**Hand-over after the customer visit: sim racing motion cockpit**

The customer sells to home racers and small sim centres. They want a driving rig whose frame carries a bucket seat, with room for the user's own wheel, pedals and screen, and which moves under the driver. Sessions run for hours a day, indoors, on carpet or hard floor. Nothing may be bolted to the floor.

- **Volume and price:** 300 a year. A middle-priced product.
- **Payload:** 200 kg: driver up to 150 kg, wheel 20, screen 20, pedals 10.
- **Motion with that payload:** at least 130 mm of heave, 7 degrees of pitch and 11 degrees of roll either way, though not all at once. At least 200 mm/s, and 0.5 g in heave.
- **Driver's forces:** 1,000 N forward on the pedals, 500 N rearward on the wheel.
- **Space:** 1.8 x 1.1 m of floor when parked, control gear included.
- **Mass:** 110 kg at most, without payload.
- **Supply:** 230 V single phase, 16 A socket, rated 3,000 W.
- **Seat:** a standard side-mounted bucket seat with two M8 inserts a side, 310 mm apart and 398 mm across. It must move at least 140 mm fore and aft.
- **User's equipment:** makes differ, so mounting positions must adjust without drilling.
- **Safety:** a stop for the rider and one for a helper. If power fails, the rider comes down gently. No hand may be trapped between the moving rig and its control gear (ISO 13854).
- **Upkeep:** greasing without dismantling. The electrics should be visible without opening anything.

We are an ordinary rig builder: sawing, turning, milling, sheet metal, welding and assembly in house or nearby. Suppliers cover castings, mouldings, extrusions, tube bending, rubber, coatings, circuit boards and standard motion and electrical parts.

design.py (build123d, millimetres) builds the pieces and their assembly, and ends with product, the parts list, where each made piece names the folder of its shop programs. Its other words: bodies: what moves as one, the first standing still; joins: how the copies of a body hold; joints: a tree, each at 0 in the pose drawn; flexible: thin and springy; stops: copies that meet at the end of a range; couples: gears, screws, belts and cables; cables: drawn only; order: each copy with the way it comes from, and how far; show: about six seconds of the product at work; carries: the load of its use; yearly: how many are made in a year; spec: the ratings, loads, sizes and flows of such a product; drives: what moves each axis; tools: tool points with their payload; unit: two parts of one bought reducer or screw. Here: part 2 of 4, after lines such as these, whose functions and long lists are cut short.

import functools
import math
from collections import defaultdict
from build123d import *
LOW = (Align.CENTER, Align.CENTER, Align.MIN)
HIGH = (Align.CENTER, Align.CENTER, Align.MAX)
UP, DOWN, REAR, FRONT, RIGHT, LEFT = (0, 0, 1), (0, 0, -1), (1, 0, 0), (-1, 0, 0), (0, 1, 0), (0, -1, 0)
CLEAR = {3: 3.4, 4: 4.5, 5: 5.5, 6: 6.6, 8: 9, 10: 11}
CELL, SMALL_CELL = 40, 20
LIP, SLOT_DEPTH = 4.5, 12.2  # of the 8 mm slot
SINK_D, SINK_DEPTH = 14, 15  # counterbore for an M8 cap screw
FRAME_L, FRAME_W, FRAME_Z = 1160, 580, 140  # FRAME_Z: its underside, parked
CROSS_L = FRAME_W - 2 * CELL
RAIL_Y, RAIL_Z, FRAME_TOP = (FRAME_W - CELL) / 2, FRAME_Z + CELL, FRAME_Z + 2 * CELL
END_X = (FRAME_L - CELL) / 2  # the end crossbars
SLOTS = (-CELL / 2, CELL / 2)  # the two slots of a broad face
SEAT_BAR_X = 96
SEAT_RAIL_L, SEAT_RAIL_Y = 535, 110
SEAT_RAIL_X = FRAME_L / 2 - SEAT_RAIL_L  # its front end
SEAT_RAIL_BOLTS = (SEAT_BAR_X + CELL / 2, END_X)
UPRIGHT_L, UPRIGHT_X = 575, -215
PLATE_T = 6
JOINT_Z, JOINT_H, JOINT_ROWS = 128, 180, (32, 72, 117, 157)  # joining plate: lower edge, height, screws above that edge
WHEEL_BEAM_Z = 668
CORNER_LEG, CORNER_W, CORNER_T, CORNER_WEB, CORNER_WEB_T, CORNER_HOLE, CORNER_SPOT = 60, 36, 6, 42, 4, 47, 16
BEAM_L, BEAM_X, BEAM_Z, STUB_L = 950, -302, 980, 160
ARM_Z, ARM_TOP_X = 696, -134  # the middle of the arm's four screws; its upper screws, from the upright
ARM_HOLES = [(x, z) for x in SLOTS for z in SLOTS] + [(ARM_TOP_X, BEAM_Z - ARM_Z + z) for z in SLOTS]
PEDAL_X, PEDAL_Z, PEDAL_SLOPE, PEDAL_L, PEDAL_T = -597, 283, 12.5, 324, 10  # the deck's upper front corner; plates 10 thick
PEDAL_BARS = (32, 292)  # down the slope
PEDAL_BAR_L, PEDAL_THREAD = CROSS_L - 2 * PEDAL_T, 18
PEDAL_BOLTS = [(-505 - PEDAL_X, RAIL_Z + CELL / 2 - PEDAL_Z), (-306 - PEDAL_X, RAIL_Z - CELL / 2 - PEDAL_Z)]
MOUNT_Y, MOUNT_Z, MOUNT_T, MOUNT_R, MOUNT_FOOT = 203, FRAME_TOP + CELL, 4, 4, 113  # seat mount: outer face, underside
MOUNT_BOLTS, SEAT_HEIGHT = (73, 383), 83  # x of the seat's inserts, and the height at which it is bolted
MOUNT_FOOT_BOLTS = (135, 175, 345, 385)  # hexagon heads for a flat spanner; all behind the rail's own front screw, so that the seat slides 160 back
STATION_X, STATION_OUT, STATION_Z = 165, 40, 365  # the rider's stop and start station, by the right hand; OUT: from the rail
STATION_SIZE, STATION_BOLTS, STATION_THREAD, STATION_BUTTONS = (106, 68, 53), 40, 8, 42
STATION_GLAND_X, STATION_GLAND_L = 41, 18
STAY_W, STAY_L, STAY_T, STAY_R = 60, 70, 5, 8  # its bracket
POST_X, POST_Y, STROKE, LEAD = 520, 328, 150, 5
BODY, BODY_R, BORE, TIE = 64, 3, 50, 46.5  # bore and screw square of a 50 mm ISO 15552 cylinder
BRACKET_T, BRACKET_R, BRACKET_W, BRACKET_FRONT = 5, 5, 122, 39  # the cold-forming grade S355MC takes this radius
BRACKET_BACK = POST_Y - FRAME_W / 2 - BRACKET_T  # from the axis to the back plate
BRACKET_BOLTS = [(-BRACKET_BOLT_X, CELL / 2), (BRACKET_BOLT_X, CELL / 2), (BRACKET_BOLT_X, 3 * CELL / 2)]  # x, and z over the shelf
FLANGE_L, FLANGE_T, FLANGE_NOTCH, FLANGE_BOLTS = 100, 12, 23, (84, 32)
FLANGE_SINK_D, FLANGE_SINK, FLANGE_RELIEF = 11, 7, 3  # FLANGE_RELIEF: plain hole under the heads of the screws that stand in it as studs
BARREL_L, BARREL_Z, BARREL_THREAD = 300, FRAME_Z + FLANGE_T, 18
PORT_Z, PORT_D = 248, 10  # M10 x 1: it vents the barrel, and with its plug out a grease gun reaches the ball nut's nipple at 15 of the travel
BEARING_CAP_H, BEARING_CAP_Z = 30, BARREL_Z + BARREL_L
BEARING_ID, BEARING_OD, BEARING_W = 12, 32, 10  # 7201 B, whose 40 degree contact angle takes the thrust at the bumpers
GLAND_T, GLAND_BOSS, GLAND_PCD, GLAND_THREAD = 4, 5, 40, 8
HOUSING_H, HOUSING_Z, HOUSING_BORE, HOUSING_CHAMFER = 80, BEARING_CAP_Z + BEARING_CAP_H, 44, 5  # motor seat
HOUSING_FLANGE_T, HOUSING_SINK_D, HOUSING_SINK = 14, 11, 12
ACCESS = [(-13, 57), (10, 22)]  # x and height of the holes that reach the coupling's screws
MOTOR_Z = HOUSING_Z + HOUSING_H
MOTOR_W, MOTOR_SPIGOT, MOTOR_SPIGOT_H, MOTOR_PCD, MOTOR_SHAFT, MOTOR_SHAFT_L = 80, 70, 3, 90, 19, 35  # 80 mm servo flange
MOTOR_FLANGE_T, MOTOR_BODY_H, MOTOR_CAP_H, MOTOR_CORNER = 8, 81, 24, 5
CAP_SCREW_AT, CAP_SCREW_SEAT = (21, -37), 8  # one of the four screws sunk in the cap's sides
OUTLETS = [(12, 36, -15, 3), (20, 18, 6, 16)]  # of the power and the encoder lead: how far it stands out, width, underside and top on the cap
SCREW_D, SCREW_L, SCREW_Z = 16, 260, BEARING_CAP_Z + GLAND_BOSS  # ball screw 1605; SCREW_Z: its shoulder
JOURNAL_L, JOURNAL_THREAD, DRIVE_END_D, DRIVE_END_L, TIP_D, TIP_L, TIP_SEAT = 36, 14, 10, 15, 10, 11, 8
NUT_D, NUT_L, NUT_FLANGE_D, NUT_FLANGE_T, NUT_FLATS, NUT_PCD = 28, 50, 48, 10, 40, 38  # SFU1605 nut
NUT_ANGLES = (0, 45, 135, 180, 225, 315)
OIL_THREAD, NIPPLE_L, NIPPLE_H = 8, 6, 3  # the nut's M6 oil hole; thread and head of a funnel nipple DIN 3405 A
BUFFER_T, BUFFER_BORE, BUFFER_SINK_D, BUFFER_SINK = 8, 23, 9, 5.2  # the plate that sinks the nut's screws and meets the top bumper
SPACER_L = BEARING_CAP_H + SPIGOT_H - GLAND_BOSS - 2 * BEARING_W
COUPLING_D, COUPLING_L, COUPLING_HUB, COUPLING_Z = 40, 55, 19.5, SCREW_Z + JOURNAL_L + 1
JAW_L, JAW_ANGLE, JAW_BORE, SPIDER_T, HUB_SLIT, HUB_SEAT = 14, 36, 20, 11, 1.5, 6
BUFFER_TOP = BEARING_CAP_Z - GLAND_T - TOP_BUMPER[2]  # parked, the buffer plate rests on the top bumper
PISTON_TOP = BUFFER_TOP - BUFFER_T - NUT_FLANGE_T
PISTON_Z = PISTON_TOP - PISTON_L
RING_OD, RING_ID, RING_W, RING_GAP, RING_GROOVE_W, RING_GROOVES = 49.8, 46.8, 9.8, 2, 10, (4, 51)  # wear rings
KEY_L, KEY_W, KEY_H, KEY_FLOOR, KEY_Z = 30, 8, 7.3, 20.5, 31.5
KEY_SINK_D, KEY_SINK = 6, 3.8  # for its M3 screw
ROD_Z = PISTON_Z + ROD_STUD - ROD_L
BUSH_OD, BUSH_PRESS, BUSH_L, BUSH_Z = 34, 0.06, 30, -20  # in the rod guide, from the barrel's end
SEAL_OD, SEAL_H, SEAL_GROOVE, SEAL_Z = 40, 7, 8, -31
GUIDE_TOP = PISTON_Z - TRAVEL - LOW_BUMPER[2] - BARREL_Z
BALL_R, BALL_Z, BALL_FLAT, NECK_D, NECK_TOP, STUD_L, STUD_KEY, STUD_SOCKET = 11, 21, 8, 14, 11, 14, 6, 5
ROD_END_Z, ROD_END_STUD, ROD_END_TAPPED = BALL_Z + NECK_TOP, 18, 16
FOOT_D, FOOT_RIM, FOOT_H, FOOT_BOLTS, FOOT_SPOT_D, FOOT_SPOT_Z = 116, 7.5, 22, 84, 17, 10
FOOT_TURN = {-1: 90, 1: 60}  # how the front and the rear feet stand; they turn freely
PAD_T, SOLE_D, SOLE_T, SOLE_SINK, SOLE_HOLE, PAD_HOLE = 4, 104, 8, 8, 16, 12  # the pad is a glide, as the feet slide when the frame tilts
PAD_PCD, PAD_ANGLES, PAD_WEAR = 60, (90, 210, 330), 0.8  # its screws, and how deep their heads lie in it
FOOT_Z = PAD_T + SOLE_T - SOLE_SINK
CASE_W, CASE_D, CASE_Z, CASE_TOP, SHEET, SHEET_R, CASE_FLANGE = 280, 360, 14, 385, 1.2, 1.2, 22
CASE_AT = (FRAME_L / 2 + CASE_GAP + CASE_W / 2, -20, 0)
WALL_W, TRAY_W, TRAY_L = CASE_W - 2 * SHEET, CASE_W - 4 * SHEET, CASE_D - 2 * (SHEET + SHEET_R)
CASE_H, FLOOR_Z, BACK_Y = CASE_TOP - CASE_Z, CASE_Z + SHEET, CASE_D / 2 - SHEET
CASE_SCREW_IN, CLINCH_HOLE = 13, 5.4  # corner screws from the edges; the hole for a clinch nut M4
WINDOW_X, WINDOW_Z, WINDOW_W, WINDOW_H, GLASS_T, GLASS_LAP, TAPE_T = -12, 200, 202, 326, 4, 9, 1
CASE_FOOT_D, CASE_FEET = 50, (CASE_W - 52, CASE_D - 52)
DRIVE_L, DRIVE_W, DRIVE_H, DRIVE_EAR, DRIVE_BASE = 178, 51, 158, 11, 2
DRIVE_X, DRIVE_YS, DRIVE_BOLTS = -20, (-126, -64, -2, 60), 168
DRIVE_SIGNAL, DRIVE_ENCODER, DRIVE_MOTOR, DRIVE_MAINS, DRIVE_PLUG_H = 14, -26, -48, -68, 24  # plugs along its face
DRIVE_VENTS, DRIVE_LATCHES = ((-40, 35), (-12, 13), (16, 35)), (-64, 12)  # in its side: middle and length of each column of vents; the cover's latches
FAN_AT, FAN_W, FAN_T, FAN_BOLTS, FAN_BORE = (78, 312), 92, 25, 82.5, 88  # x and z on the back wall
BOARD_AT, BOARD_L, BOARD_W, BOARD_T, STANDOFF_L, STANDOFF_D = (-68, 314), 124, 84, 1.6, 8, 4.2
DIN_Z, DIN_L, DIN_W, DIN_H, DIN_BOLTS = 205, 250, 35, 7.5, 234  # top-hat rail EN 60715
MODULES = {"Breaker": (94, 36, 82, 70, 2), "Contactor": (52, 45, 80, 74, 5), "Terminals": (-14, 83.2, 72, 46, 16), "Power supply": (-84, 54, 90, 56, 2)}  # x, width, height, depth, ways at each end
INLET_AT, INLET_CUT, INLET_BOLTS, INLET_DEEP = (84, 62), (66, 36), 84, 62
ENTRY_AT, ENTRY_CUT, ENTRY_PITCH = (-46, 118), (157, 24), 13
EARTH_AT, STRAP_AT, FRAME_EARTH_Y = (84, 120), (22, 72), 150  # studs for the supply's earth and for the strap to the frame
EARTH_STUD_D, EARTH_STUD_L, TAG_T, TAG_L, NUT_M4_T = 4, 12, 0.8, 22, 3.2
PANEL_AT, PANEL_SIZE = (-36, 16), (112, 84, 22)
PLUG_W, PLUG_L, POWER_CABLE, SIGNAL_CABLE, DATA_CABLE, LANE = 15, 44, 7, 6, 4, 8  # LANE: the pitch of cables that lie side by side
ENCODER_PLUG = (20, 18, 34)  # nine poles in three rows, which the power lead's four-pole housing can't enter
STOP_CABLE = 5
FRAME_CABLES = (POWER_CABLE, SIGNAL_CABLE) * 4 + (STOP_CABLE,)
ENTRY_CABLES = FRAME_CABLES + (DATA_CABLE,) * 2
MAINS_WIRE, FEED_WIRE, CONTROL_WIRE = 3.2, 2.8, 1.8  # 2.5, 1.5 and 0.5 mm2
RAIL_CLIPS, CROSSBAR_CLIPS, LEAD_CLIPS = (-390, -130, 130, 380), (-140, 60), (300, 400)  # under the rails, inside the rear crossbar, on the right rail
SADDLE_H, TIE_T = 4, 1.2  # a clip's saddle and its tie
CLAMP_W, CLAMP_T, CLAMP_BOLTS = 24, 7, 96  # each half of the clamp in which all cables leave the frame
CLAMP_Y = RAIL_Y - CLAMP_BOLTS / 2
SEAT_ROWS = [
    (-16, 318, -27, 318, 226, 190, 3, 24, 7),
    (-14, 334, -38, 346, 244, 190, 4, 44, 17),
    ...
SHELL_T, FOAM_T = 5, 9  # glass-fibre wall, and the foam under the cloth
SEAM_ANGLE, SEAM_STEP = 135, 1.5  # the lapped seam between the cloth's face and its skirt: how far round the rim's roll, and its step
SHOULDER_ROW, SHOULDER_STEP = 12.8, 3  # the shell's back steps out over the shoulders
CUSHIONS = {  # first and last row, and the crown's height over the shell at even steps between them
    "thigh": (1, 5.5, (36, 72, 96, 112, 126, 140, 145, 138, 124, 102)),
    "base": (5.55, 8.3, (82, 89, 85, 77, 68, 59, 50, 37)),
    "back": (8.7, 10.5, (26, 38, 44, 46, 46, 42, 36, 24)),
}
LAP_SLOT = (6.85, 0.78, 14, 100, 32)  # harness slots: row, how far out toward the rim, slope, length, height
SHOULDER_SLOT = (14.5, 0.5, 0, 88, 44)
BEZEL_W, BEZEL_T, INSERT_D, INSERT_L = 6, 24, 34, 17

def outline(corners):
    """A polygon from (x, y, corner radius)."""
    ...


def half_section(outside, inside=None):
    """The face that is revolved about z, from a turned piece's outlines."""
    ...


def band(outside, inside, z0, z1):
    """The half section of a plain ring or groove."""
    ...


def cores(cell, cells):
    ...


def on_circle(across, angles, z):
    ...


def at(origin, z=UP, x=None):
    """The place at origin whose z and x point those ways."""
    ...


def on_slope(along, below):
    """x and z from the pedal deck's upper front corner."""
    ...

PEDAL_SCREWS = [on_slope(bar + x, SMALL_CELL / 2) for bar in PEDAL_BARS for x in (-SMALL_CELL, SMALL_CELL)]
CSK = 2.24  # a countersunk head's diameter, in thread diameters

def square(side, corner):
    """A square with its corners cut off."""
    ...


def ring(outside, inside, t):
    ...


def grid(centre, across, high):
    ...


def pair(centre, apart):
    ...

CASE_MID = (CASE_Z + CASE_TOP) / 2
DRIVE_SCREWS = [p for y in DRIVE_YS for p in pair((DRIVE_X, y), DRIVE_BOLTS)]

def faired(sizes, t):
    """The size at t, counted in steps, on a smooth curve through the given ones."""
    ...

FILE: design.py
class SeatCut:
    """One cut across the seat. spot(s, off) lies s of the way from the middle to the rim, off inside the shell's outer face."""

    def __init__(self, t):
        sx, sz, rx, rz, rim, bottom, corner, skirt, self.roll = (faired(column, t) for column in zip(*SEAT_ROWS))
        self.middle, reach = Vector(sx, 0, sz), Vector(rx - sx, 0, rz - sz)
        self.up, deep = reach.normalized(), reach.length
        curve = Edge.make_bezier((0, 0), (bottom, 0), (bottom, 0.7 * deep), (rim, deep), weights=[1, corner, corner / 2, 1]).geom_adaptor()
        self.line = Edge.make_spline([Vector(curve.Value(math.sin(math.radians(a)) ** 2)) for a in range(0, 91, 2)])
        self.hem = max(1 - skirt / self.line.length, 0.3)
        self.wall, self.face = (t * min(self.roll / 20, 1) for t in (SHELL_T, SHELL_T + FOAM_T))

    def spot(self, s, off, ahead=0):
        along = self.line % abs(s)
        p = self.line @ abs(s) + Vector(-along.Y, along.X) * off + along * ahead
        return self.middle + Vector(0, math.copysign(p.X, s), 0) + self.up * p.Y

    def across(self, reach, off, count=8):
        return [self.spot(reach * k / count, off) for k in range(-count, count + 1)]


def closed(*runs):
    """A wire of smooth curves through runs of points, with a straight line across each gap between them."""
    curves = [Edge.make_spline(run, parameters=list(range(len(run)))) for run in runs]
    gaps = [Edge.make_line(a[-1], b[0]) for a, b in zip(runs, runs[1:] + runs[:1])]
    return Wire([edge for both in zip(curves, gaps) for edge in both])


def shell_cut(t, proud=0):
    cut = SeatCut(t)
    return closed(cut.across(cut.hem, -proud * min(cut.roll / 20, 1)), cut.across(cut.hem, cut.wall)[::-1])


def cover_cut(t):
    cut = SeatCut(t)
    on_roll = lambda angle, r=cut.roll: (1, r * math.cos(math.radians(angle)), r * math.sin(math.radians(angle)))
    face = [(k / 8, cut.face + (cut.roll - cut.face) * (k / 8) ** 4, 0) for k in range(1, 8)] + [on_roll(SEAM_ANGLE * k / 3) for k in range(4)]
    skirt = [on_roll(SEAM_ANGLE, cut.roll - SEAM_STEP * min(cut.roll / 20, 1)), on_roll(180)] + [(1 - (1 - cut.hem) * f, -cut.roll * g, 0) for f, g in ((0.4, 0.75), (1, 0.25))]
    side = lambda run, sense: [cut.spot(sense * s, off, ahead) for s, off, ahead in run[::sense]]
    return closed(side(skirt, -1), side(face, -1) + [cut.spot(0, cut.face)] + side(face, 1), side(skirt, 1), cut.across(cut.hem, cut.wall)[::-1])


def along_seat(cut, first=0, last=len(SEAT_ROWS) - 1):
    count = round(1.5 * (last - first))
    return Solid.make_loft([cut(first + (last - first) * k / count) for k in range(count + 1)])


def on_shell(t, s, slope, *_):
    """Places left and right in the seat's wall, square to it, with x level but for the slope."""
    cut, off, places = SeatCut(t), (SHELL_T + FOAM_T) / 2, []
    for side in (-s, s):
        normal = (cut.spot(side + 0.1, off) - cut.spot(side - 0.1, off)).cross(SeatCut(t + 0.2).spot(side, off) - SeatCut(t - 0.2).spot(side, off))
        places.append(Plane(cut.spot(side, off), x_dir=normal.cross(Vector(UP)), z_dir=normal).location * Rot(0, 0, math.copysign(slope, -normal.Y)))
    return places


LAP_PLACES, SHOULDER_PLACES = on_shell(*LAP_SLOT), on_shell(*SHOULDER_SLOT)
INSERT_PLACES = [at((x, s * (MOUNT_Y - MOUNT_T), MOUNT_Z + SEAT_HEIGHT), (0, s, 0)) for s in (-1, 1) for x in MOUNT_BOLTS]


def harness_cutters():
    """What the lap and shoulder slots take out of shell and cover."""
    with BuildPart(mode=Mode.PRIVATE) as cutters:
        for places, (length, high) in ((LAP_PLACES, LAP_SLOT[3:]), (SHOULDER_PLACES, SHOULDER_SLOT[3:])):
            with BuildSketch(*[Plane(place) for place in places]):
                SlotOverall(length + 2 * BEZEL_W, high + 2 * BEZEL_W)
            extrude(amount=BEZEL_T + 10, both=True)
    return cutters.part


def make_seat_shell():
    lower = along_seat(shell_cut, last=SHOULDER_ROW)
    upper = along_seat(lambda t: shell_cut(t, SHOULDER_STEP), first=SHOULDER_ROW)
    with BuildPart() as shell:
        add([lower, upper])
        add(harness_cutters(), mode=Mode.SUBTRACT)
        with Locations(*INSERT_PLACES):
            Cylinder(INSERT_D / 2, INSERT_L, align=HIGH)
            Hole(8 / 2, INSERT_L + 1)  # M8 inserts
    return shell.part


def make_seat_cover():
    with BuildPart() as cover:
        add(along_seat(cover_cut))
        add(harness_cutters(), mode=Mode.SUBTRACT)
        with Locations(*INSERT_PLACES):
            Cylinder(INSERT_D / 2 + 1, INSERT_L + 1, align=HIGH, mode=Mode.SUBTRACT)
    return cover.part


def cushion(first, last, crowns):
    """A pad that lies in the seat between two rows."""
    cuts, count = [], 2 * (len(crowns) - 1)
    for k in range(count + 1):
        cut, top = SeatCut(first + (last - first) * k / count), faired(crowns, k / 2)
        rise = lambda s: (cut.spot(s, cut.face) - cut.middle).dot(cut.up)
        reach = max(s / 200 for s in range(20, 170) if rise(s / 200) < top - 8)
        under = cut.across(reach, cut.face)
        over = [cut.middle + Vector(0, under[-1].Y * f, 0) + cut.up * (top - (top - rise(reach) - 1) * abs(f) ** 12) for f in (0.92, 0.75, 0.5, 0.25, 0, -0.25, -0.5, -0.75, -0.92)]
        cuts.append(closed(under, over))
    with BuildPart() as pad:
        add(Solid.make_loft(cuts))
    return pad.part


def make_thigh_cushion():
    return cushion(*CUSHIONS["thigh"])


def make_base_cushion():
    return cushion(*CUSHIONS["base"])


def make_back_cushion():
    return cushion(*CUSHIONS["back"])


def bezel(length, high):
    with BuildPart() as part:
        with BuildSketch():
            SlotOverall(length + 2 * BEZEL_W - 0.2, high + 2 * BEZEL_W - 0.2)
            SlotOverall(length, high, mode=Mode.SUBTRACT)
        extrude(amount=BEZEL_T / 2, both=True)
        fillet(part.edges().group_by(Axis.Z)[0] + part.edges().group_by(Axis.Z)[-1], 2)
    return part.part


def make_lap_bezel():
    return bezel(*LAP_SLOT[3:])


def make_shoulder_bezel():
    return bezel(*SHOULDER_SLOT[3:])


# ================================================================ bought parts of the actuator
def make_motor():
    """From its mounting face up."""
    with BuildPart() as motor:
        with BuildSketch():
            Rectangle(MOTOR_W, MOTOR_W)
            with GridLocations(MOTOR_W - 10, MOTOR_W - 10, 2, 2):
                Circle(10.5, mode=Mode.SUBTRACT)  # scallops over the screws
        extrude(amount=MOTOR_BODY_H)
        extrude(outline(square(MOTOR_W, MOTOR_CORNER)), MOTOR_FLANGE_T)
        Cylinder(MOTOR_SPIGOT / 2 - 0.02, MOTOR_SPIGOT_H, align=HIGH)
        with PolarLocations(MOTOR_PCD / 2, 4, 45):
            Hole(CLEAR[6] / 2, MOTOR_FLANGE_T)
        Hole(MOTOR_SHAFT / 2 + 0.05, MOTOR_BODY_H - 6)
    return motor.part


def make_encoder_cap():
    side, head = MOTOR_CAP_H - 6, make_cap_screw(3, 6)
    with BuildPart() as cap:
        extrude(outline(square(MOTOR_W, 14)), side)
        chamfer(cap.edges().group_by(Axis.Z)[-1], 1.5)
        Cylinder(MOTOR_W / 2 - 6, MOTOR_CAP_H, align=LOW)
        fillet(cap.edges().group_by(Axis.Z)[-1], 3)
        for proud, width, low, high in OUTLETS:
            with BuildSketch(Plane.YZ.offset(-MOTOR_W / 2)), Locations((0, (low + high) / 2)):
                RectangleRounded(width, high - low, 2)
            extrude(amount=-proud)
        with Locations(*[Rot(0, 0, a) * Pos(*CAP_SCREW_AT, CAP_SCREW_SEAT) for a in range(0, 360, 90)]):
            Cylinder(4.5, side, align=LOW, mode=Mode.SUBTRACT)
            add(head)
        with PolarLocations(MOTOR_PCD / 2, 4, 45):
            Hole(5.5)  # the flange screws pass here
    return cap.part


def make_motor_shaft():
    with BuildPart() as shaft:
        with Locations((0, 0, -MOTOR_SHAFT_L)):
            Cylinder(MOTOR_SHAFT / 2, MOTOR_SHAFT_L + MOTOR_BODY_H - 7, align=LOW)
        chamfer(shaft.edges().group_by(Axis.Z)[0], 1)
        with BuildSketch(Plane((0, 0, -19), UP, REAR)):
            SlotOverall(25, 6)  # key 6 x 6, DIN 6885
        extrude(amount=MOTOR_SHAFT / 2 + 2.5)
    return shaft.part


def sectors(first, angle, count, z, height):
    """Jaws or a spider's legs, evenly round the coupling."""
    one = Solid.revolve(band(COUPLING_D, JAW_BORE, z, z + height), angle, Axis.Z)
    return [Rot(0, 0, first - angle / 2 + k * 360 / count) * one for k in range(count)]


def hub(shaft, z, jaws_z, access):
    """One half of the coupling: slit on the side of its screw, with three jaws."""
    x, screw_z = access[0], access[1] + HOUSING_Z - COUPLING_Z
    with BuildPart() as half:
        revolve(band(COUPLING_D, shaft, z, z + COUPLING_HUB), Axis.Z)
        add(sectors(180 if x > 0 else 0, JAW_ANGLE, 3, jaws_z, JAW_L))
        with Locations((math.copysign(COUPLING_D / 4, x), 0, screw_z)):
            Box(COUPLING_D / 2, HUB_SLIT, COUPLING_L, mode=Mode.SUBTRACT)
        with Locations(at((x, 0, screw_z), LEFT)):
            Hole(5 / 2)  # M5
            Cylinder(CLEAR[5] / 2, HUB_SEAT, align=LOW, mode=Mode.SUBTRACT)
            with Locations((0, 0, HUB_SEAT)):
                Cylinder(9 / 2, COUPLING_D, align=LOW, mode=Mode.SUBTRACT)
        if shaft == MOTOR_SHAFT:
            with Locations((0, 0, COUPLING_L)):
                Box(MOTOR_SHAFT / 2 + 2.8, 6.05, COUPLING_HUB, align=(Align.MIN, Align.CENTER, Align.MAX), mode=Mode.SUBTRACT)
    return half.part


def make_screw_hub():
    return hub(DRIVE_END_D, 0, COUPLING_HUB, ACCESS[1])


def make_motor_hub():
    return hub(MOTOR_SHAFT, COUPLING_L - COUPLING_HUB, COUPLING_L - COUPLING_HUB - JAW_L, ACCESS[0])


def make_spider():
    z = COUPLING_HUB + 2
    with BuildPart() as spider:
        revolve(band(JAW_BORE, 8, z, z + SPIDER_T), Axis.Z)
        add(sectors(30, 60 - JAW_ANGLE, 6, z, SPIDER_T))
    return spider.part


def make_ball_screw():
    """Its shoulder lies on z = 0, the thread below."""
    top, tip = JOURNAL_L + DRIVE_END_L, -SCREW_L - TIP_L
    with BuildPart() as screw:
        revolve(half_section([(TIP_D - 1, tip), (TIP_D, tip + 0.5), (TIP_D, -SCREW_L), (SCREW_D - 1.6, -SCREW_L), (SCREW_D, 0.8 - SCREW_L), (SCREW_D, 0), (BEARING_ID, 0),
                              (BEARING_ID, JOURNAL_L), (DRIVE_END_D, JOURNAL_L), (DRIVE_END_D, top - 0.5), (DRIVE_END_D - 1, top)]), Axis.Z)
        revolve(band(SCREW_D, TIP_D - 0.4, -SCREW_L - TIP_SEAT - 1.1, -SCREW_L - TIP_SEAT), Axis.Z, mode=Mode.SUBTRACT)  # groove for a circlip DIN 471
    return screw.part


OIL_HOLE = at((0, -NUT_FLATS / 2, NUT_FLANGE_T / 2), LEFT)


def make_ball_nut():
    """Its flange seats on z = 0, the body below."""
    with BuildPart() as nut:
        Cylinder(NUT_FLANGE_D / 2, NUT_FLANGE_T, align=LOW)
        Box(NUT_FLANGE_D, NUT_FLATS, NUT_FLANGE_T, align=LOW, mode=Mode.INTERSECT)
        Cylinder(NUT_D / 2 - 0.01, NUT_L - NUT_FLANGE_T, align=HIGH)
        chamfer(nut.edges().group_by(Axis.Z)[0], 0.8)
        Hole(SCREW_D / 2 + 0.2)
        with Locations(*on_circle(NUT_PCD, NUT_ANGLES, 0)):
            Hole(CLEAR[5] / 2)
        with Locations(OIL_HOLE):
            CounterBoreHole(1.5, 6 / 2, OIL_THREAD, NUT_FLATS / 2)  # its M6 oil hole faces the barrel's port
    return nut.part


def make_grease_nipple():
    with BuildPart() as nipple:
        revolve(half_section([(5, -NIPPLE_L), (6, 0.5 - NIPPLE_L), (6, 0)]), Axis.Z)
        extrude(hexagon(7), NIPPLE_H)
        with Locations((0, 0, NIPPLE_H)):
            CounterSinkHole(1, 2.8, counter_sink_angle=120)  # the funnel for the gun's point
    return nipple.part


BALL_ROW, BEARING_BALL = 11, 2.8  # radii of the bearing's row of balls and of a ball


def make_inner_ring():
    with BuildPart() as inner:
        revolve(band(18.4, BEARING_ID, 0, BEARING_W), Axis.Z)
        with Locations((0, 0, BEARING_W / 2)):
            Torus(BALL_ROW, BEARING_BALL + 0.04, mode=Mode.SUBTRACT)
    return inner.part


def make_outer_ring():
    with BuildPart() as outer:
        revolve(band(BEARING_OD, 25.6, 0, BEARING_W), Axis.Z)
        chamfer(outer.edges().filter_by(GeomType.CIRCLE).group_by(SortBy.RADIUS)[-1], 0.4)
        with Locations((0, 0, BEARING_W / 2)):
            Torus(BALL_ROW, BEARING_BALL)  # the balls in their cage
    return outer.part


def make_spacer():
    return ring(18, BEARING_ID + 0.05, SPACER_L)


def make_lock_nut():
    with BuildPart() as nut:
        revolve(half_section([(18, 0), (22, 1.2), (22, 7)], [(BEARING_ID, 0), (BEARING_ID, 7)]), Axis.Z)
        with PolarLocations(11, 4):
            Box(3, 3, 20, mode=Mode.SUBTRACT)
    return nut.part


def make_circlip():
    inner = TIP_D / 2 - 0.2
    with BuildPart() as clip:
        with BuildSketch():
            with Locations((0, 0.35)):
                Circle(inner + 1.45)
            with Locations((-2.7, -6), (2.7, -6)):
                Circle(1.5)
                Circle(0.75, mode=Mode.SUBTRACT)
            Circle(inner, mode=Mode.SUBTRACT)
            Rectangle(2.2, 10, align=(Align.CENTER, Align.MAX), mode=Mode.SUBTRACT)
        extrude(amount=1)
    return clip.part


def make_bush():
    tight = BUSH_OD + BUSH_PRESS
    with BuildPart() as bush:
        revolve(half_section([(BUSH_OD - 0.7, 0), (tight, 1), (tight, BUSH_L - 1), (BUSH_OD - 0.7, BUSH_L)], [(30.8, 0), (30, 0.4), (30, BUSH_L - 0.4), (30.8, BUSH_L)]), Axis.Z)
    return bush.part


def make_rod_seal():
    """A U-cup with its lips up; they are drawn free, and press on groove and rod."""
    with BuildPart() as seal:
        revolve(half_section([(SEAL_OD - 0.7, 0), (SEAL_OD - 0.5, 2.8), (SEAL_OD + 0.8, 5.7), (SEAL_OD - 1.2, SEAL_H)], [(30.7, 0), (30.5, 2.8), (29.2, 5.7), (31.2, SEAL_H)]), Axis.Z)
        revolve(half_section([(35.4, 3.9), (37, SEAL_H)], [(34.6, 3.9), (33, SEAL_H)]), Axis.Z, mode=Mode.SUBTRACT)
    return seal.part


def make_grease_plug():
    with BuildPart() as plug:
        revolve(half_section([(PORT_D - 1.4, -6), (PORT_D, -5.3), (PORT_D, 0), (14, 0), (14, 2.5), (13, 3)]), Axis.Z)
        extrude(Pos(0, 0, 3) * hexagon(5), -5, mode=Mode.SUBTRACT)
        Hole(4 / 2)  # the air passes its sintered filter here
    return plug.part


def inline_plug(width, thick, length, cable_d):
    """A keyed plug in its socket, along z, with the latch on +y."""
    with BuildPart() as plug:
        Box(width, thick, length)
        chamfer(plug.edges().filter_by(Axis.Z), 1.5)
        Box(width + 2, thick, 10)
        with Locations((0, thick / 2 + 1, 2)):
            Box(5, 3, 18)
        Hole(cable_d / 2)
    return plug.part


def make_cable_plug():
    return inline_plug(PLUG_W, PLUG_W, PLUG_L, POWER_CABLE)


def make_encoder_plug():
    return inline_plug(*ENCODER_PLUG, SIGNAL_CABLE)


# ================================================================ bought parts of the case
def make_drive():
    """It lies on its back, terminals up."""
    body = DRIVE_L - 2 * DRIVE_EAR
    with BuildPart() as drive:
        Box(DRIVE_L, DRIVE_W, DRIVE_BASE, align=LOW)
        Box(body, DRIVE_W, DRIVE_H, align=LOW)
        with Locations(*pair((0, 0), DRIVE_BOLTS)):
            Hole(5 / 2, DRIVE_BASE)
        for x, length in DRIVE_VENTS:
            with Locations(at((x, -DRIVE_W / 2, 82), LEFT)), GridLocations(0, 8, 1, 5):
                Box(length, 2.5, 5, mode=Mode.SUBTRACT)
        with Locations(*[(x, -DRIVE_W / 2, DRIVE_H - 6) for x in DRIVE_LATCHES]):
            Box(14, 4, 2, mode=Mode.SUBTRACT)
        with Locations(at((body / 2, 0, 26), LEFT)), GridLocations(0, 6, 1, 7):
            Box(36, 3.5, DRIVE_W, mode=Mode.SUBTRACT)  # heat sink
        with Locations((0, 0, DRIVE_H)):
            with Locations((body / 2 - 13, 0)):
                Box(18, 40, 3, mode=Mode.SUBTRACT)  # display
            with Locations((body / 2 - 29, 0)), GridLocations(0, 10, 1, 4):
                Cylinder(3, 3)  # its keys
            for x, length in ((DRIVE_SIGNAL, 54), (DRIVE_ENCODER, 18), (DRIVE_MOTOR, 19), (DRIVE_MAINS, 19)):
                with Locations((x, 0)):
                    Box(length, 16, DRIVE_PLUG_H, align=LOW)
    return drive.part


def make_din_rail():
    with BuildPart() as rail:
        with BuildSketch(Plane.YZ):
            Polygon((-13.5, 0), (13.5, 0), (13.5, DIN_H - 1), (DIN_W / 2, DIN_H - 1), (DIN_W / 2, DIN_H), (12.5, DIN_H), (12.5, 1), (-12.5, 1), (-12.5, DIN_H), (-DIN_W / 2, DIN_H), (-DIN_W / 2, DIN_H - 1), (-13.5, DIN_H - 1), align=None)
        extrude(amount=DIN_L / 2, both=True)
        with Locations(*pair((0, 0), DIN_BOLTS)):
            Hole(5 / 2)
    return rail.part


def din_module(name):
    """A device that clips on the rail, whose face is z = 0; its terminals are at both ends in y."""
    _, width, height, depth, ways = MODULES[name]
    with BuildPart() as module:
        with Locations((0, 0, -3)):
            Box(width, height, 0.7 * depth + 3, align=LOW)
        Box(width, 45, depth, align=LOW)
        Box(width, DIN_W + 0.1, 1.1, align=HIGH, mode=Mode.SUBTRACT)
        Box(width, DIN_W - 1.2, 3, align=HIGH, mode=Mode.SUBTRACT)
        with Locations((0, 0, 0.7 * depth)), GridLocations(width / ways, height - 16, ways, 2):
            Hole(2, 4)
    return module.part


def make_breaker():
    return din_module("Breaker")


def make_contactor():
    return din_module("Contactor")


def make_terminals():
    return din_module("Terminals")


def make_power_supply():
    return din_module("Power supply")


def make_mains_inlet():
    """The flange lies outside the wall on z = 0, the filter behind it."""
    with BuildPart() as inlet:
        with BuildSketch():
            RectangleRounded(INLET_BOLTS + 12, INLET_CUT[1] + 6, 6)
        extrude(amount=3)
        with BuildSketch():
            RectangleRounded(INLET_CUT[0] - 0.6, INLET_CUT[1] - 0.6, 2)
        extrude(amount=-INLET_DEEP)
        with Locations((0, 0, 3)), Locations(*pair((0, 0), INLET_BOLTS)):
            Hole(CLEAR[4] / 2, 3)
        with Locations((13, 0, 3)):
            Box(29.5, 21.5, 20, align=HIGH, mode=Mode.SUBTRACT)  # IEC 60320 C20
            with Locations((-6.5, -4, -20), (6.5, -4, -20), (0, 4, -20)):
                Box(4.8, 2, 15, align=LOW)
        with Locations(Pos(-19, 0, 3) * Rot(10, 0, 0)):
            Box(18, 24, 6)  # the main switch's rocker
    return inlet.part


def make_cable_entry():
    """A rubber plate whose groove grips the wall's edge; the wall's outer face is z = 0."""
    with BuildPart() as entry:
        for z, grow, t in ((0, 8, 4), (-SHEET, 0, SHEET), (-SHEET - 3, 1.2, 3)):
            with BuildSketch(Plane.XY.offset(z)):
                RectangleRounded(ENTRY_CUT[0] + grow, ENTRY_CUT[1] + grow, 2 + grow / 2)
            extrude(amount=t)
        for x, d in zip(cores(ENTRY_PITCH, len(ENTRY_CABLES)), ENTRY_CABLES):
            with Locations((-x, 0)):
                Hole(d / 2)
    return entry.part


def make_fan():
    with BuildPart() as fan:
        with BuildSketch():
            RectangleRounded(FAN_W, FAN_W, 4)
            Circle(FAN_BORE / 2, mode=Mode.SUBTRACT)
            with GridLocations(FAN_BOLTS, FAN_BOLTS, 2, 2):
                Circle(3.8 / 2, mode=Mode.SUBTRACT)
        extrude(amount=FAN_T)
        Cylinder(18.5, FAN_T, align=LOW)
        Box(FAN_W - 2, 4, 3, align=LOW)
        Box(4, FAN_W - 2, 3, align=LOW)
        with Locations(*[Rot(0, 0, k * 360 / 7) * Pos(29, 0, 14) * Rot(45, 0, 0) for k in range(7)]):
            Box(26, 20, 1.2)
    return fan.part

def make_stop_button():
    with BuildPart() as button:
        revolve(half_section([(22, -47), (22, 0), (29.5, 0), (29.5, 10), (18, 11), (18, 32), (32, 32), (32, 46), (26, 49)]), Axis.Z)
    return button.part


def make_stop_button_nut():
    return ring(29, 22, 6)


STATION_INSERTS = [at((x, y, 0), DOWN) for x, y in pair((0, 0), STATION_BOLTS)]


def make_stop_station():
    """A box for two 22 mm buttons, with its cable gland underneath."""
    with BuildPart() as station:
        Box(*STATION_SIZE, align=LOW)
        fillet(station.edges().filter_by(Axis.Z), 6)
        fillet(station.edges().group_by(Axis.Z)[-1], 3)
        with Locations(at((STATION_GLAND_X, 0, 0), DOWN)):
            Cone(7.5, 6, STATION_GLAND_L, align=LOW)
            Cylinder(STOP_CABLE / 2, STATION_GLAND_L, align=LOW, mode=Mode.SUBTRACT)
        with Locations(*STATION_INSERTS):
            Hole(5 / 2, STATION_THREAD)  # M5
    return station.part


def make_stop_mushroom():
    with BuildPart() as button:
        revolve(half_section([(29.5, 0), (29.5, 12), (20, 13), (20, 24), (40, 26), (40, 34), (28, 39)]), Axis.Z)
    return button.part


def make_start_button():
    with BuildPart() as button:
        revolve(half_section([(29.5, 0), (29.5, 9), (27, 11), (23, 11), (23, 9.5)]), Axis.Z)
    return button.part


def make_touch_panel():
    with BuildPart() as panel:
        Box(*PANEL_SIZE, align=LOW)
        fillet(panel.edges().filter_by(Axis.Z), 4)
        with Locations((0, 0, PANEL_SIZE[2])):
            Box(PANEL_SIZE[0] - 16, PANEL_SIZE[1] - 22, 2, mode=Mode.SUBTRACT)
    return panel.part


def make_glass():
    with BuildPart() as glass:
        Box(WINDOW_W + 2 * GLASS_LAP, WINDOW_H + 2 * GLASS_LAP, GLASS_T, align=LOW)
    return glass.part


CASE_FOOT_WEB = 4


def make_case_foot():
    with BuildPart() as foot:
        revolve(half_section([(CASE_FOOT_D - 14, 0), (CASE_FOOT_D - 8, 3), (CASE_FOOT_D, CASE_Z)], [(11, 0), (11, CASE_Z - CASE_FOOT_WEB), (CLEAR[4], CASE_Z - CASE_FOOT_WEB), (CLEAR[4], CASE_Z)]), Axis.Z)
    return foot.part


# ================================================================ fasteners
SOCKET_HEAD = {3: (5.5, 2.5), 5: (8.5, 4), 6: (10, 5), 8: (13, 6), 10: (16, 8)}  # ISO 4762: head diameter, key


def hexagon(across):
    r = across / math.sqrt(3)
    return outline([(r * math.cos(k * math.pi / 3), r * math.sin(k * math.pi / 3), 0) for k in range(6)])


def screw(d, length, head, key, top):
    """A shank that points down from z = 0, with a head of that outline and a hexagon socket."""
    with BuildPart() as part:
        revolve(half_section([(0.85 * d, -length), (d, 0.075 * d - length), *head]), Axis.Z)
        extrude(Pos(0, 0, top) * hexagon(key), -0.4 * d, mode=Mode.SUBTRACT)
    return part.part


def make_cap_screw(d, length):
    head, key = SOCKET_HEAD[d]
    return screw(d, length, [(d, 0), (head, 0), (head, 0.9 * d), (head - 0.2 * d, d)], key, d)


def make_button_screw(length):
    return screw(8, length, [(8, 0), (14, 0), (14, 0.7), (12, 2.5), (9.5, 3.7), (6.6, 4.4)], 5, 4.4)


def make_countersunk_screw(d, length):
    return screw(d, length, [(d, (1 - CSK) * d / 2), (CSK * d, 0)], 0.6 * d, 0)


def make_hexagon_bolt(length):
    with BuildPart() as bolt:
        extrude(hexagon(13), 5.3)
        revolve(half_section([(16, 0), (16, 4.3), (12.6, 5.3)]), Axis.Z, mode=Mode.INTERSECT)
        revolve(half_section([(6.8, -length), (8, 0.6 - length), (8, 0)]), Axis.Z)
    return bolt.part


def make_set_screw():
    return screw(8, 8, [(8, 0)], 4, 0)


def make_pan_screw(d, length, point=0):
    with BuildPart() as part:
        revolve(half_section([(0.2 * d if point else 0.8 * d, -length), (d, (point or 0.3) - length), (d, 0), (1.88 * d, 0), (1.88 * d, 0.45 * d), (1.2 * d, 0.8 * d)]), Axis.Z)
        with Locations((0, 0, 0.8 * d)):
            Box(d, 0.2 * d, d, mode=Mode.SUBTRACT)
            Box(0.2 * d, d, d, mode=Mode.SUBTRACT)
    return part.part


WASHER_T = 1.6


def make_washer():
    return ring(16, 8.4, WASHER_T)


def make_nut():
    with BuildPart() as nut:
        extrude(hexagon(7), NUT_M4_T)
        Hole(4 / 2)
    return nut.part


def make_nylon_nut():
    with BuildPart() as nut:
        extrude(hexagon(10), 5.2)
        revolve(half_section([(9.4, 5.2), (9.4, 6.2), (8, 7)]), Axis.Z)
        Hole(6 / 2)
    return nut.part


def make_clinch_nut():
    """Its body stands on the sheet's face, z = 0."""
    with BuildPart() as nut:
        Cylinder(7.9 / 2, 2, align=LOW)
        Cylinder(CLINCH_HOLE / 2, 0.9, align=HIGH)
        Hole(4 / 2)
    return nut.part


def make_toothed_washer(d):
    with BuildPart() as washer:
        revolve(band(1.9 * d, d + 0.3, 0, TAG_T), Axis.Z)
        with PolarLocations(0.95 * d, 12):
            Box(0.4 * d, 0.15 * d, 3 * TAG_T, mode=Mode.SUBTRACT)
    return washer.part


def make_earth_tag(d):
    """Its barrel points along x."""
    with BuildPart() as tag:
        with BuildSketch():
            Circle(d)
            Rectangle(TAG_L - 4, 4, align=(Align.MIN, Align.CENTER))
            Circle(d / 2 + 0.15, mode=Mode.SUBTRACT)
        extrude(amount=TAG_T)
        with Locations(at((TAG_L, 0, 2.5), REAR)):
            Cylinder(2.45, 9, align=HIGH)
            Cylinder(MAINS_WIRE / 2, 8, align=HIGH, mode=Mode.SUBTRACT)
    return tag.part


def make_earth_stud():
    """Its head lies flush in the sheet's far face, z = 0."""
    with BuildPart() as stud:
        Cylinder(EARTH_STUD_D / 2, EARTH_STUD_L, align=LOW)
        chamfer(stud.edges().group_by(Axis.Z)[-1], 0.45)
    return stud.part


def make_standoff():
    return ring(STANDOFF_D, 3, STANDOFF_L)


def make_slot_nut():
    """Its shoulders bear under the lips at z = 0, and the slot runs along x."""
    side = [(3.9, 1.2), (3.9, 0), (6.75, 0), (6.75, -4), (4.35, -6.4)]
    with BuildPart() as nut:
        extrude(Plane.YZ.offset(-8) * outline([(y, z, 0) for y, z in side] + [(-y, z, 0) for y, z in side[::-1]]), 22, dir=REAR)
        with Locations((11.6, 0, -6.4)):
            Cone(0.6, 1.7, SLOT_DEPTH - LIP - 6.4, align=HIGH)  # the sprung ball
        Hole(8 / 2)
    return nut.part


def saddle_clip(width, high):
    """A saddle on a hammer foot, its tie drawn tight round cables of that width and height; it stands on the profile's face, and the slot runs along x."""
    with BuildPart() as clip:
        with BuildSketch(Plane.YZ):
            Rectangle(18, SADDLE_H, align=(Align.CENTER, Align.MIN))
            Rectangle(8, LIP, align=(Align.CENTER, Align.MAX))
            with Locations((0, -LIP - 1.25)):
                Rectangle(12, 2.5)
        extrude(amount=5, both=True)
        with BuildSketch(Plane.YZ), Locations((0, SADDLE_H + high / 2)):
            RectangleRounded(width + 2 * TIE_T, high + 2 * TIE_T, 0.4 * high + TIE_T)
            RectangleRounded(width, high, 0.4 * high, mode=Mode.SUBTRACT)
        extrude(amount=2.4, both=True)
    return clip.part


def make_cable_clip():
    return saddle_clip(2 * POWER_CABLE, POWER_CABLE)


def make_lead_clip():
    return saddle_clip(STOP_CABLE, STOP_CABLE)


def make_cable_clamp():
    """One half, grooves up; the cables run along x."""
    with BuildPart() as half:
        with BuildSketch():
            RectangleRounded(CLAMP_W, CLAMP_BOLTS + 20, 4)
            with GridLocations(0, CLAMP_BOLTS, 1, 2):
                Circle(CLEAR[8] / 2, mode=Mode.SUBTRACT)
        extrude(amount=CLAMP_T)
        for y, d in zip(cores(LANE, len(FRAME_CABLES)), FRAME_CABLES):
            with Locations(at((0, y, CLAMP_T), REAR)):
                Hole(d / 2)
    return half.part


# ================================================================ where the copies stand, and how they go together
COPIES, NUTS, JOINS = defaultdict(list), defaultdict(list), []
SIDES = (-1, 1)  # left and right, or front and rear


def copies(piece, *places):
    """Stands copies of a piece at these places, and gives their names."""
    first = len(COPIES[piece]) + 1
    COPIES[piece] += places
    return [f"{piece}-{first + k}" for k in range(len(places))]


def put(names, way=UP, travel=40):
    return {"put": names, "from": list(way), "travel": travel}


def sprung(names):
    """Split rings, which are opened to go on."""
    # the rod seal is not opened but folded into its groove
    return {"put": names, "in_place": "opened"}


def group(name, steps, way=UP, travel=40):
    """Steps that are done aside, and the step that brings the result in."""
    return [{"group": name, "steps": steps}, put([f"@{name}"], way, travel)]


def join(how, others, to):
    JOINS.extend([name, to[0], how] for name in others)


def slot_screws(screw, grip, bar, spots, out, along):
    """Screws that hold something grip thick to a face of a profile, each with a nut in the slot behind it."""
    NUTS[bar[0]] += copies("Slot nut", *[at(Vector(p) - Vector(out) * LIP, out, along) for p in spots])
    return copies(screw, *[at(Vector(p) + Vector(out) * grip, out) for p in spots])


def loaded(bar, end, length, way=UP, travel=60):
    """A profile comes in with its nuts and clips, which were slid in from one end."""
    return group(f"loaded {bar[0]}", [put(bar), put(NUTS[bar[0]], end, length)], way, travel)


def clips(bar, spots, out, along, piece="Cable clip"):
    names = copies(piece, *[at(p, out, along) for p in spots])
    NUTS[bar[0]] += names
    join("clamp", names, bar)


# ---------------------------------------------------------------- frame
OUT_Y, IN_Y, WHEEL_BEAM_TOP = FRAME_W / 2, CROSS_L / 2, WHEEL_BEAM_Z + CELL / 2
rails = {s: copies(name, at((-FRAME_L / 2, s * RAIL_Y, RAIL_Z), REAR, (0, 0, -s))) for s, name in zip(SIDES, ("Left rail", "Right rail"))}
end_bars = {s: copies("Crossbar", at((s * END_X, -IN_Y, RAIL_Z), RIGHT, UP)) for s in SIDES}
seat_bar = copies("Crossbar", at((SEAT_BAR_X, -IN_Y, FRAME_TOP - CELL / 2), RIGHT, REAR))
wheel_beam = copies("Wheel beam", at((UPRIGHT_X, -IN_Y, WHEEL_BEAM_Z), RIGHT, REAR))
screen_beam = copies("Screen beam", at((BEAM_X, -BEAM_L / 2, BEAM_Z), RIGHT, UP))
slope = (math.cos(math.radians(PEDAL_SLOPE)), 0, -math.sin(math.radians(PEDAL_SLOPE)))
pedal_bars = copies("Pedal bar", *[at((PEDAL_X + x, -PEDAL_BAR_L / 2, PEDAL_Z + z), RIGHT, slope) for x, z in (on_slope(bar, SMALL_CELL / 2) for bar in PEDAL_BARS)])
frame_earth = (END_X, FRAME_EARTH_Y, FRAME_TOP)
frame_earth = [copies("Toothed washer M8", Pos(frame_earth)), copies("Earth tag M8", Pos(frame_earth) * Pos(0, 0, TAG_T)), slot_screws("Screw M8x12", 2 * TAG_T, end_bars[1], [frame_earth], UP, RIGHT)]
clips(end_bars[1], [(END_X - CELL / 2, y, RAIL_Z + z) for y in CROSSBAR_CLIPS for z in SLOTS], FRONT, RIGHT)
clips(rails[1], [(x, RAIL_Y, FRAME_TOP) for x in LEAD_CLIPS], UP, REAR, "Lead clip")
cable_clamp = [copies("Cable clamp", Pos(END_X, CLAMP_Y, FRAME_TOP)), copies("Cable clamp", at((END_X, CLAMP_Y, FRAME_TOP + 2 * CLAMP_T), DOWN, FRONT))]
cable_clamp += [slot_screws("Screw M8x25", 2 * CLAMP_T, bar, [(END_X, CLAMP_Y + s * CLAMP_BOLTS / 2, FRAME_TOP)], UP, along) for s, bar, along in ((-1, end_bars[1], RIGHT), (1, rails[1], FRONT))]

STATION = Pos(STATION_X, OUT_Y + STATION_OUT, STATION_Z)
stop_bracket = copies("Stop bracket", at((STATION_X, OUT_Y, STATION_Z), DOWN, FRONT))
stop_bracket_screws = slot_screws("Screw M8x16", STAY_T, rails[1], [(STATION_X, OUT_Y, RAIL_Z + z) for z in SLOTS], RIGHT, REAR)
station = copies("Stop station", STATION)
station += [name for s, piece in zip(SIDES, ("Start button", "Stop mushroom")) for name in copies(piece, STATION * Pos(s * STATION_BUTTONS / 2, 0, STATION_SIZE[2]))]
station_screws = copies("Screw M5x12", *[STATION * insert * Pos(0, 0, STAY_T) for insert in STATION_INSERTS])


class FrameSide:
    """What the frame has once on the left (s = -1) and once on the right (s = 1)."""

    def __init__(self, s):
        hand, rail, plate_y = "Left" if s < 0 else "Right", rails[s], s * (OUT_Y + PLATE_T / 2) + PLATE_T / 2
        self.out, self.inward = out, inward = (0, s, 0), (0, -s, 0)
        self.bar_screws = copies("Screw M8x45", *[at((SEAT_BAR_X + x, s * (OUT_Y - SINK_DEPTH), FRAME_TOP - CELL / 2), out) for x in SLOTS])
        clips(rail, [(x, s * RAIL_Y, FRAME_Z) for x in RAIL_CLIPS], DOWN, REAR)

        self.pedal_plate = copies(f"{hand} pedal plate", at((PEDAL_X, s * IN_Y, PEDAL_Z), LEFT))
        self.pedal_screws = copies("Countersunk screw M5x25", *[at((PEDAL_X + x, s * IN_Y, PEDAL_Z + z), out) for x, z in PEDAL_SCREWS])
        self.deck_screws = slot_screws("Screw M8x20", PEDAL_T, rail, [(PEDAL_X + x, s * IN_Y, PEDAL_Z + z) for x, z in PEDAL_BOLTS], inward, REAR)

        self.seat_rail = copies("Seat rail", at((SEAT_RAIL_X, s * SEAT_RAIL_Y, FRAME_TOP + CELL / 2), REAR, RIGHT))
        self.seat_rail_screws = [name for bar, x in zip((seat_bar, end_bars[1]), SEAT_RAIL_BOLTS) for name in slot_screws("Screw M8x35", CELL - SINK_DEPTH, bar, [(x, s * SEAT_RAIL_Y, FRAME_TOP)], UP, RIGHT)]
        feet, inserts = [(x, s * SEAT_RAIL_Y, MOUNT_Z) for x in MOUNT_FOOT_BOLTS], INSERT_PLACES[s + 1 : s + 3]
        self.mount = copies(f"{hand} seat mount", Pos(0, s * MOUNT_Y, MOUNT_Z))
        self.mount_washers = copies("Washer", *[Pos(p) * Pos(0, 0, MOUNT_T) for p in feet])
        self.mount_screws = slot_screws("Hexagon bolt M8x16", MOUNT_T + WASHER_T, self.seat_rail, feet, UP, REAR)
        self.seat_washers = copies("Washer", *[p * Pos(0, 0, MOUNT_T) for p in inserts])
        self.seat_screws = copies("Screw M8x20", *[p * Pos(0, 0, MOUNT_T + WASHER_T) for p in inserts])

        self.upright = copies("Upright", at((UPRIGHT_X, s * RAIL_Y, FRAME_TOP)))
        self.stub = copies("Stub", at((BEAM_X - CELL / 2, s * RAIL_Y, BEAM_Z), FRONT, UP))
        self.plate = copies("Joining plate", at((UPRIGHT_X, plate_y, JOINT_Z), LEFT))
        self.arm = copies("Cranked arm", at((UPRIGHT_X, plate_y, ARM_Z), LEFT))
        buttons = lambda bar, spots, along: slot_screws("Button screw M8x16", PLATE_T, bar, [(UPRIGHT_X + x, s * OUT_Y, z) for x, z in spots], out, along)
        self.plate_screws = buttons(rail, [(x, JOINT_Z + z) for x in SLOTS for z in JOINT_ROWS[:2]], REAR) + buttons(self.upright, [(x, JOINT_Z + z) for x in SLOTS for z in JOINT_ROWS[2:]], UP)
        self.arm_screws = buttons(self.upright, [(x, ARM_Z + z) for x, z in ARM_HOLES[:4]], UP)
        self.stub_screws = buttons(self.stub, [(x, ARM_Z + z) for x, z in ARM_HOLES[4:]], REAR)
        self.beam_screws = copies("Screw M8x45", *[at((BEAM_X + CELL / 2 - SINK_DEPTH, s * RAIL_Y, BEAM_Z + z), REAR) for z in SLOTS])

        self.corners = copies("Corner bracket", *[at((UPRIGHT_X + x, s * IN_Y, WHEEL_BEAM_TOP), (-s, 0, 0), inward) for x in SLOTS])
        self.corner_screws = slot_screws("Button screw M8x16", CORNER_T, wheel_beam, [(UPRIGHT_X + x, s * (IN_Y - CORNER_HOLE), WHEEL_BEAM_TOP) for x in SLOTS], UP, RIGHT)
        self.wheel_beam_screws = slot_screws("Button screw M8x16", CORNER_T, self.upright, [(UPRIGHT_X + x, s * IN_Y, WHEEL_BEAM_TOP + CORNER_HOLE) for x in SLOTS], inward, UP)

        self.rail_caps = {end: copies("End cap", at((end * FRAME_L / 2, s * RAIL_Y, RAIL_Z), (end, 0, 0), UP)) for end in SIDES}
        self.top_cap = copies("End cap", at((UPRIGHT_X, s * RAIL_Y, FRAME_TOP + UPRIGHT_L)))
        join("press", self.rail_caps[-1] + self.rail_caps[1], rail)
        join("press", self.top_cap, self.upright)


left, right = both = [FrameSide(s) for s in SIDES]
beam_cap = copies("End cap", at((BEAM_X, -BEAM_L / 2, BEAM_Z), LEFT, UP))
join("press", beam_cap, screen_beam)
seat = [name for piece in ("Seat shell", "Seat cover", "Thigh cushion", "Base cushion", "Back cushion") for name in copies(piece, Pos())]
seat += copies("Lap bezel", *LAP_PLACES) + copies("Shoulder bezel", *SHOULDER_PLACES)


# ---------------------------------------------------------------- the four posts
class Post:
    """An actuator with its bracket and foot, at one end (front -1, rear 1) and on one side (left -1, right 1)."""

    def __init__(self, end, s):
        self.end, self.s = end, s
        self.name = name = f"{'front' if end < 0 else 'rear'} {'left' if s < 0 else 'right'}"
        self.x, self.y = end * POST_X, s * POST_Y
        post = Pos(self.x, self.y) * Rot(0, 0, 0 if end > 0 else 180)  # the leads face the middle of the rig
        facing = Pos(self.x, self.y) * Rot(0, 0, 0 if s < 0 else 180)  # +y faces the rail
        level = lambda *heights: [post * Pos(0, 0, z) for z in heights]
        ties = lambda z, way=UP: [post * at((x, y, z), way) for x, y in grid((0, 0), TIE, TIE)]
        circle = lambda across, angles, z, way=UP: [post * Rot(0, 0, a) * at((across / 2, 0, z), way) for a in angles]
        turned = lambda way: (end * way[0], end * way[1], way[2])
        self.out = out = (0, s, 0)

        hand = -end * s
        shelf = copies("Shelf" if hand > 0 else "Mirrored shelf", facing * Pos(0, 0, FRAME_Z - BRACKET_T))
        back = copies("Back plate", facing * at((0, BRACKET_BACK + BRACKET_T * (hand > 0), FRAME_Z), (0, -hand, 0), (hand, 0, 0)))
        join("weld", back, shelf)  # 4 mm fillets along the shelf and up lip and cheek, returned round their ends
        (inner_x, inner_z), *outer = BRACKET_BOLTS
        bolts = slot_screws("Screw M8x16", BRACKET_T, rails[s], [(self.x + end * inner_x, s * OUT_Y, FRAME_Z + inner_z)], out, REAR)
        bolts += copies("Screw M8x65", *[at((self.x + end * x, s * (OUT_Y + BRACKET_T), FRAME_Z + z), out) for x, z in outer])
        self.bracket_steps = [*group(f"{name} bracket", [put(shelf), put(back, (0, -s, 0))], out), put(bolts, out, 70)]

        self.screw, self.nut = copies("Ball screw", *level(SCREW_Z)), copies("Ball nut", *level(PISTON_TOP))
        self.piston, rod, rod_end = copies("Piston", *level(PISTON_Z)), copies("Rod", *level(ROD_Z)), copies("Rod end", facing * Pos(0, 0, ROD_END_Z))
        self.buffer, nipple = copies("Buffer plate", *level(BUFFER_TOP - BUFFER_T)), copies("Grease nipple", post * Pos(0, 0, PISTON_TOP) * OIL_HOLE)
        nut_screws = copies("Screw M5x25", *circle(NUT_PCD, NUT_ANGLES, BUFFER_TOP - BUFFER_SINK))
        rings = copies("Wear ring", *level(*[PISTON_Z + z + (RING_GROOVE_W - RING_W) / 2 for z in RING_GROOVES]))
        keys = {k: copies("Guide key", post * at((k * KEY_FLOOR, 0, PISTON_Z + KEY_Z), (k, 0, 0), UP)) for k in SIDES}
        key_screws = {k: copies("Screw M3x8", post * at((k * (KEY_FLOOR + KEY_H - KEY_SINK), 0, PISTON_Z + KEY_Z), (k, 0, 0))) for k in SIDES}
        tip_ring, circlip = copies("Tip ring", *level(SCREW_Z - SCREW_L - TIP_SEAT + 0.1)), copies("Circlip", *level(SCREW_Z - SCREW_L - TIP_SEAT - 1.05))
        join("snap", circlip, self.screw)
        steps = [put(self.screw + self.nut), put(nipple, turned(LEFT), 15), put(self.piston, DOWN, SCREW_L), put(self.buffer, UP, 100), put(nut_screws, UP, 35)]
        steps += [put(tip_ring, DOWN, 15), sprung(circlip), put(rod, DOWN, SCREW_L), put(rod_end, DOWN), sprung(rings)]
        steps += [put(names[k], turned((k, 0, 0)), 15) for k in SIDES for names in (keys, key_screws)]

        cap, gland = copies("Bearing cap", *level(BEARING_CAP_Z)), copies("Gland", *level(BEARING_CAP_Z))
        inner, outer = (copies(ring, *level(SCREW_Z, SCREW_Z + BEARING_W)) for ring in ("Inner ring", "Outer ring"))
        gland_screws = copies("Countersunk screw M3x10", *circle(GLAND_PCD, range(0, 360, 90), BEARING_CAP_Z - GLAND_T, DOWN))
        self.top_bumper = copies("Top bumper", *level(BUFFER_TOP))
        spacer, lock_nut = copies("Spacer", *level(SCREW_Z + 2 * BEARING_W)), copies("Lock nut", *level(SCREW_Z + 2 * BEARING_W + SPACER_L))
        join("glue", self.top_bumper, gland)
        bearings = [put([inner[k], outer[k]], DOWN) for k in (1, 0)]
        steps += [*group(f"{name} bearing cap", [put(cap), *bearings, put(gland, DOWN), put(gland_screws, DOWN), put(self.top_bumper, DOWN)], UP, 90), put(spacer), put(lock_nut)]

        barrel, guide = copies("Barrel", *level(BARREL_Z)), copies("Rod guide", *level(BARREL_Z))
        bush, seal = copies("Bush", *level(BARREL_Z + BUSH_Z)), copies("Rod seal", *level(BARREL_Z + SEAL_Z))
        self.low_bumper = copies("Low bumper", *level(BARREL_Z + GUIDE_TOP))
        flange, flange_screws = copies("Flange", facing * Pos(0, 0, FRAME_Z)), copies("Screw M6x20", *ties(FRAME_Z + FLANGE_SINK, DOWN))
        studs = copies("Screw M6x25", *[facing * Pos(x, y, BARREL_Z) for x, y in grid((0, 0), *FLANGE_BOLTS)])  # locked into the loose flange, so that only their nuts are turned on the rig
        join("press", bush, guide)
        join("glue", self.low_bumper, guide)
        steps += [put(barrel, DOWN, BEARING_CAP_Z), *group(f"{name} rod guide", [put(guide), put(bush, UP, 80), sprung(seal), put(self.low_bumper)], DOWN, 200)]
        steps += [*group(f"{name} flange", [put(flange), put(studs)], DOWN, BARREL_Z), put(flange_screws, DOWN)]

        screw_hub, spider, motor_hub = (copies(part, *level(COUPLING_Z)) for part in ("Screw hub", "Spider", "Motor hub"))
        hub_screws = copies("Screw M5x16", *[post * at((x, -HUB_SEAT, HOUSING_Z + z), LEFT) for x, z in ACCESS])
        coupling, housing = screw_hub + spider + motor_hub, copies("Motor seat", *level(HOUSING_Z))
        tie_screws = copies("Screw M6x110", *ties(MOTOR_Z - HOUSING_SINK))
        self.motor, self.shaft, encoder = copies("Motor", *level(MOTOR_Z)), copies("Motor shaft", *level(MOTOR_Z)), copies("Encoder cap", *level(MOTOR_Z + MOTOR_BODY_H))
        motor_screws = copies("Screw M6x20", *circle(MOTOR_PCD, range(45, 360, 90), MOTOR_Z + MOTOR_FLANGE_T))
        plugs = copies("Access plug", *[post * at((x, 1 - BODY / 2, HOUSING_Z + z), LEFT) for x, z in ACCESS])
        plugs += copies("Grease plug", post * at((0, -BODY / 2, BARREL_Z + PORT_Z), LEFT))
        join("clamp", screw_hub, self.screw)
        join("clamp", motor_hub, self.shaft)
        steps += [put(coupling), put(hub_screws, turned(LEFT), 30), put(housing, UP, 80), put(tie_screws, UP, 130), put(self.motor + self.shaft + encoder, UP, 50), put(motor_screws, UP, 120), put(plugs, turned(LEFT), 15)]
        shelf_nuts = copies("Nylon nut", *[facing * at((x, y, FRAME_Z - BRACKET_T), DOWN) for x, y in grid((0, 0), *FLANGE_BOLTS)])

        foot = Pos(self.x, self.y) * Rot(0, 0, FOOT_TURN[end])
        disc, sole, pad = copies("Foot disc", foot * Pos(0, 0, FOOT_Z)), copies("Sole", foot * Pos(0, 0, PAD_T)), copies("Foot pad", foot)
        stud, cup = copies("Ball stud", *level(BALL_Z)), copies("Ball cup", *level(PAD_T + SOLE_T))
        foot_screws = copies("Screw M10x12", *[foot * Pos(x, y, FOOT_Z + FOOT_SPOT_Z) for x, y in pair((0, 0), FOOT_BOLTS)])
        pad_screws = copies("Countersunk screw M3x10", *[foot * at(p, DOWN) for p in on_circle(PAD_PCD, PAD_ANGLES, PAD_WEAR)])
        self.steps = [*group(f"{name} actuator", steps, UP, 220), put(shelf_nuts, DOWN, 15)]
        self.steps += group(f"{name} foot", [put(disc), put(stud, DOWN, 50), put(cup, DOWN), put(sole, DOWN), put(foot_screws), put(pad, DOWN), put(pad_screws, DOWN)], DOWN)

        self.bodies = {
            f"{name} foot": disc + sole + pad + cup + foot_screws + pad_screws,
            f"{name} rod": self.nut + nipple + self.buffer + self.piston + nut_screws + rings + keys[-1] + keys[1] + key_screws[-1] + key_screws[1] + rod + rod_end + stud,
            f"{name} spindle": self.screw + tip_ring + circlip + inner + spacer + lock_nut + coupling + hub_screws + self.shaft,
        }


POSTS = [Post(end, s) for end in SIDES for s in SIDES]
# All four feet stand on the floor, share the load, and creep up to 17 as the frame tilts; the joints' tree starts at the rear left one alone
ANCHOR = POSTS[2]

# ---------------------------------------------------------------- drive case
CASE = Pos(*CASE_AT)
in_case = lambda piece, *places: copies(piece, *[CASE * place for place in places])
on_wall = lambda spot, off=0: at((spot[0], BACK_Y - off, spot[1]), LEFT)
behind_wall = lambda spot, off=0: at((spot[0], CASE_D / 2 + off, spot[1]), RIGHT, FRONT)
in_window = lambda off: at((WINDOW_X, off - BACK_Y, WINDOW_Z), RIGHT, FRONT)

floor, lid = in_case("Case floor", Pos(0, 0, CASE_Z)), in_case("Case lid", at((0, 0, CASE_TOP), DOWN))
front, back = in_case("Case front", at((0, -CASE_D / 2, CASE_MID), RIGHT, FRONT)), in_case("Case back", at((0, CASE_D / 2, CASE_MID), LEFT))
case_sides = {s: in_case("Case side", at((s * WALL_W / 2, 0, CASE_MID), (s, 0, 0), (0, s, 0))) for s in SIDES}
CASE_CORNERS = grid((0, CASE_MID), CASE_D - 2 * CASE_SCREW_IN, CASE_H - 2 * CASE_SCREW_IN)
skirts = {s: in_case("Case skirt", at((s * CASE_W / 2, 0, CASE_Z), (0, -s, 0), (s, 0, 0))) for s in SIDES}
corner_screws = {s: in_case("Pan screw M4x6", *[at((s * CASE_W / 2, y, z), (s, 0, 0)) for y, z in CASE_CORNERS]) for s in SIDES}
flange_nuts = lambda corners: {s: in_case("Clinch nut", *[at((s * (TRAY_W / 2 - SHEET), y, z), (-s, 0, 0)) for y, z in corners]) for s in SIDES}
floor_nuts, lid_nuts = flange_nuts(CASE_CORNERS[::2]), flange_nuts(CASE_CORNERS[1::2])
foot_nuts = in_case("Clinch nut", *[Pos(x, y, FLOOR_Z) for x, y in grid((0, 0), *CASE_FEET)])
drive_nuts = in_case("Clinch nut", *[at((x, y, CASE_Z), DOWN) for x, y in DRIVE_SCREWS])
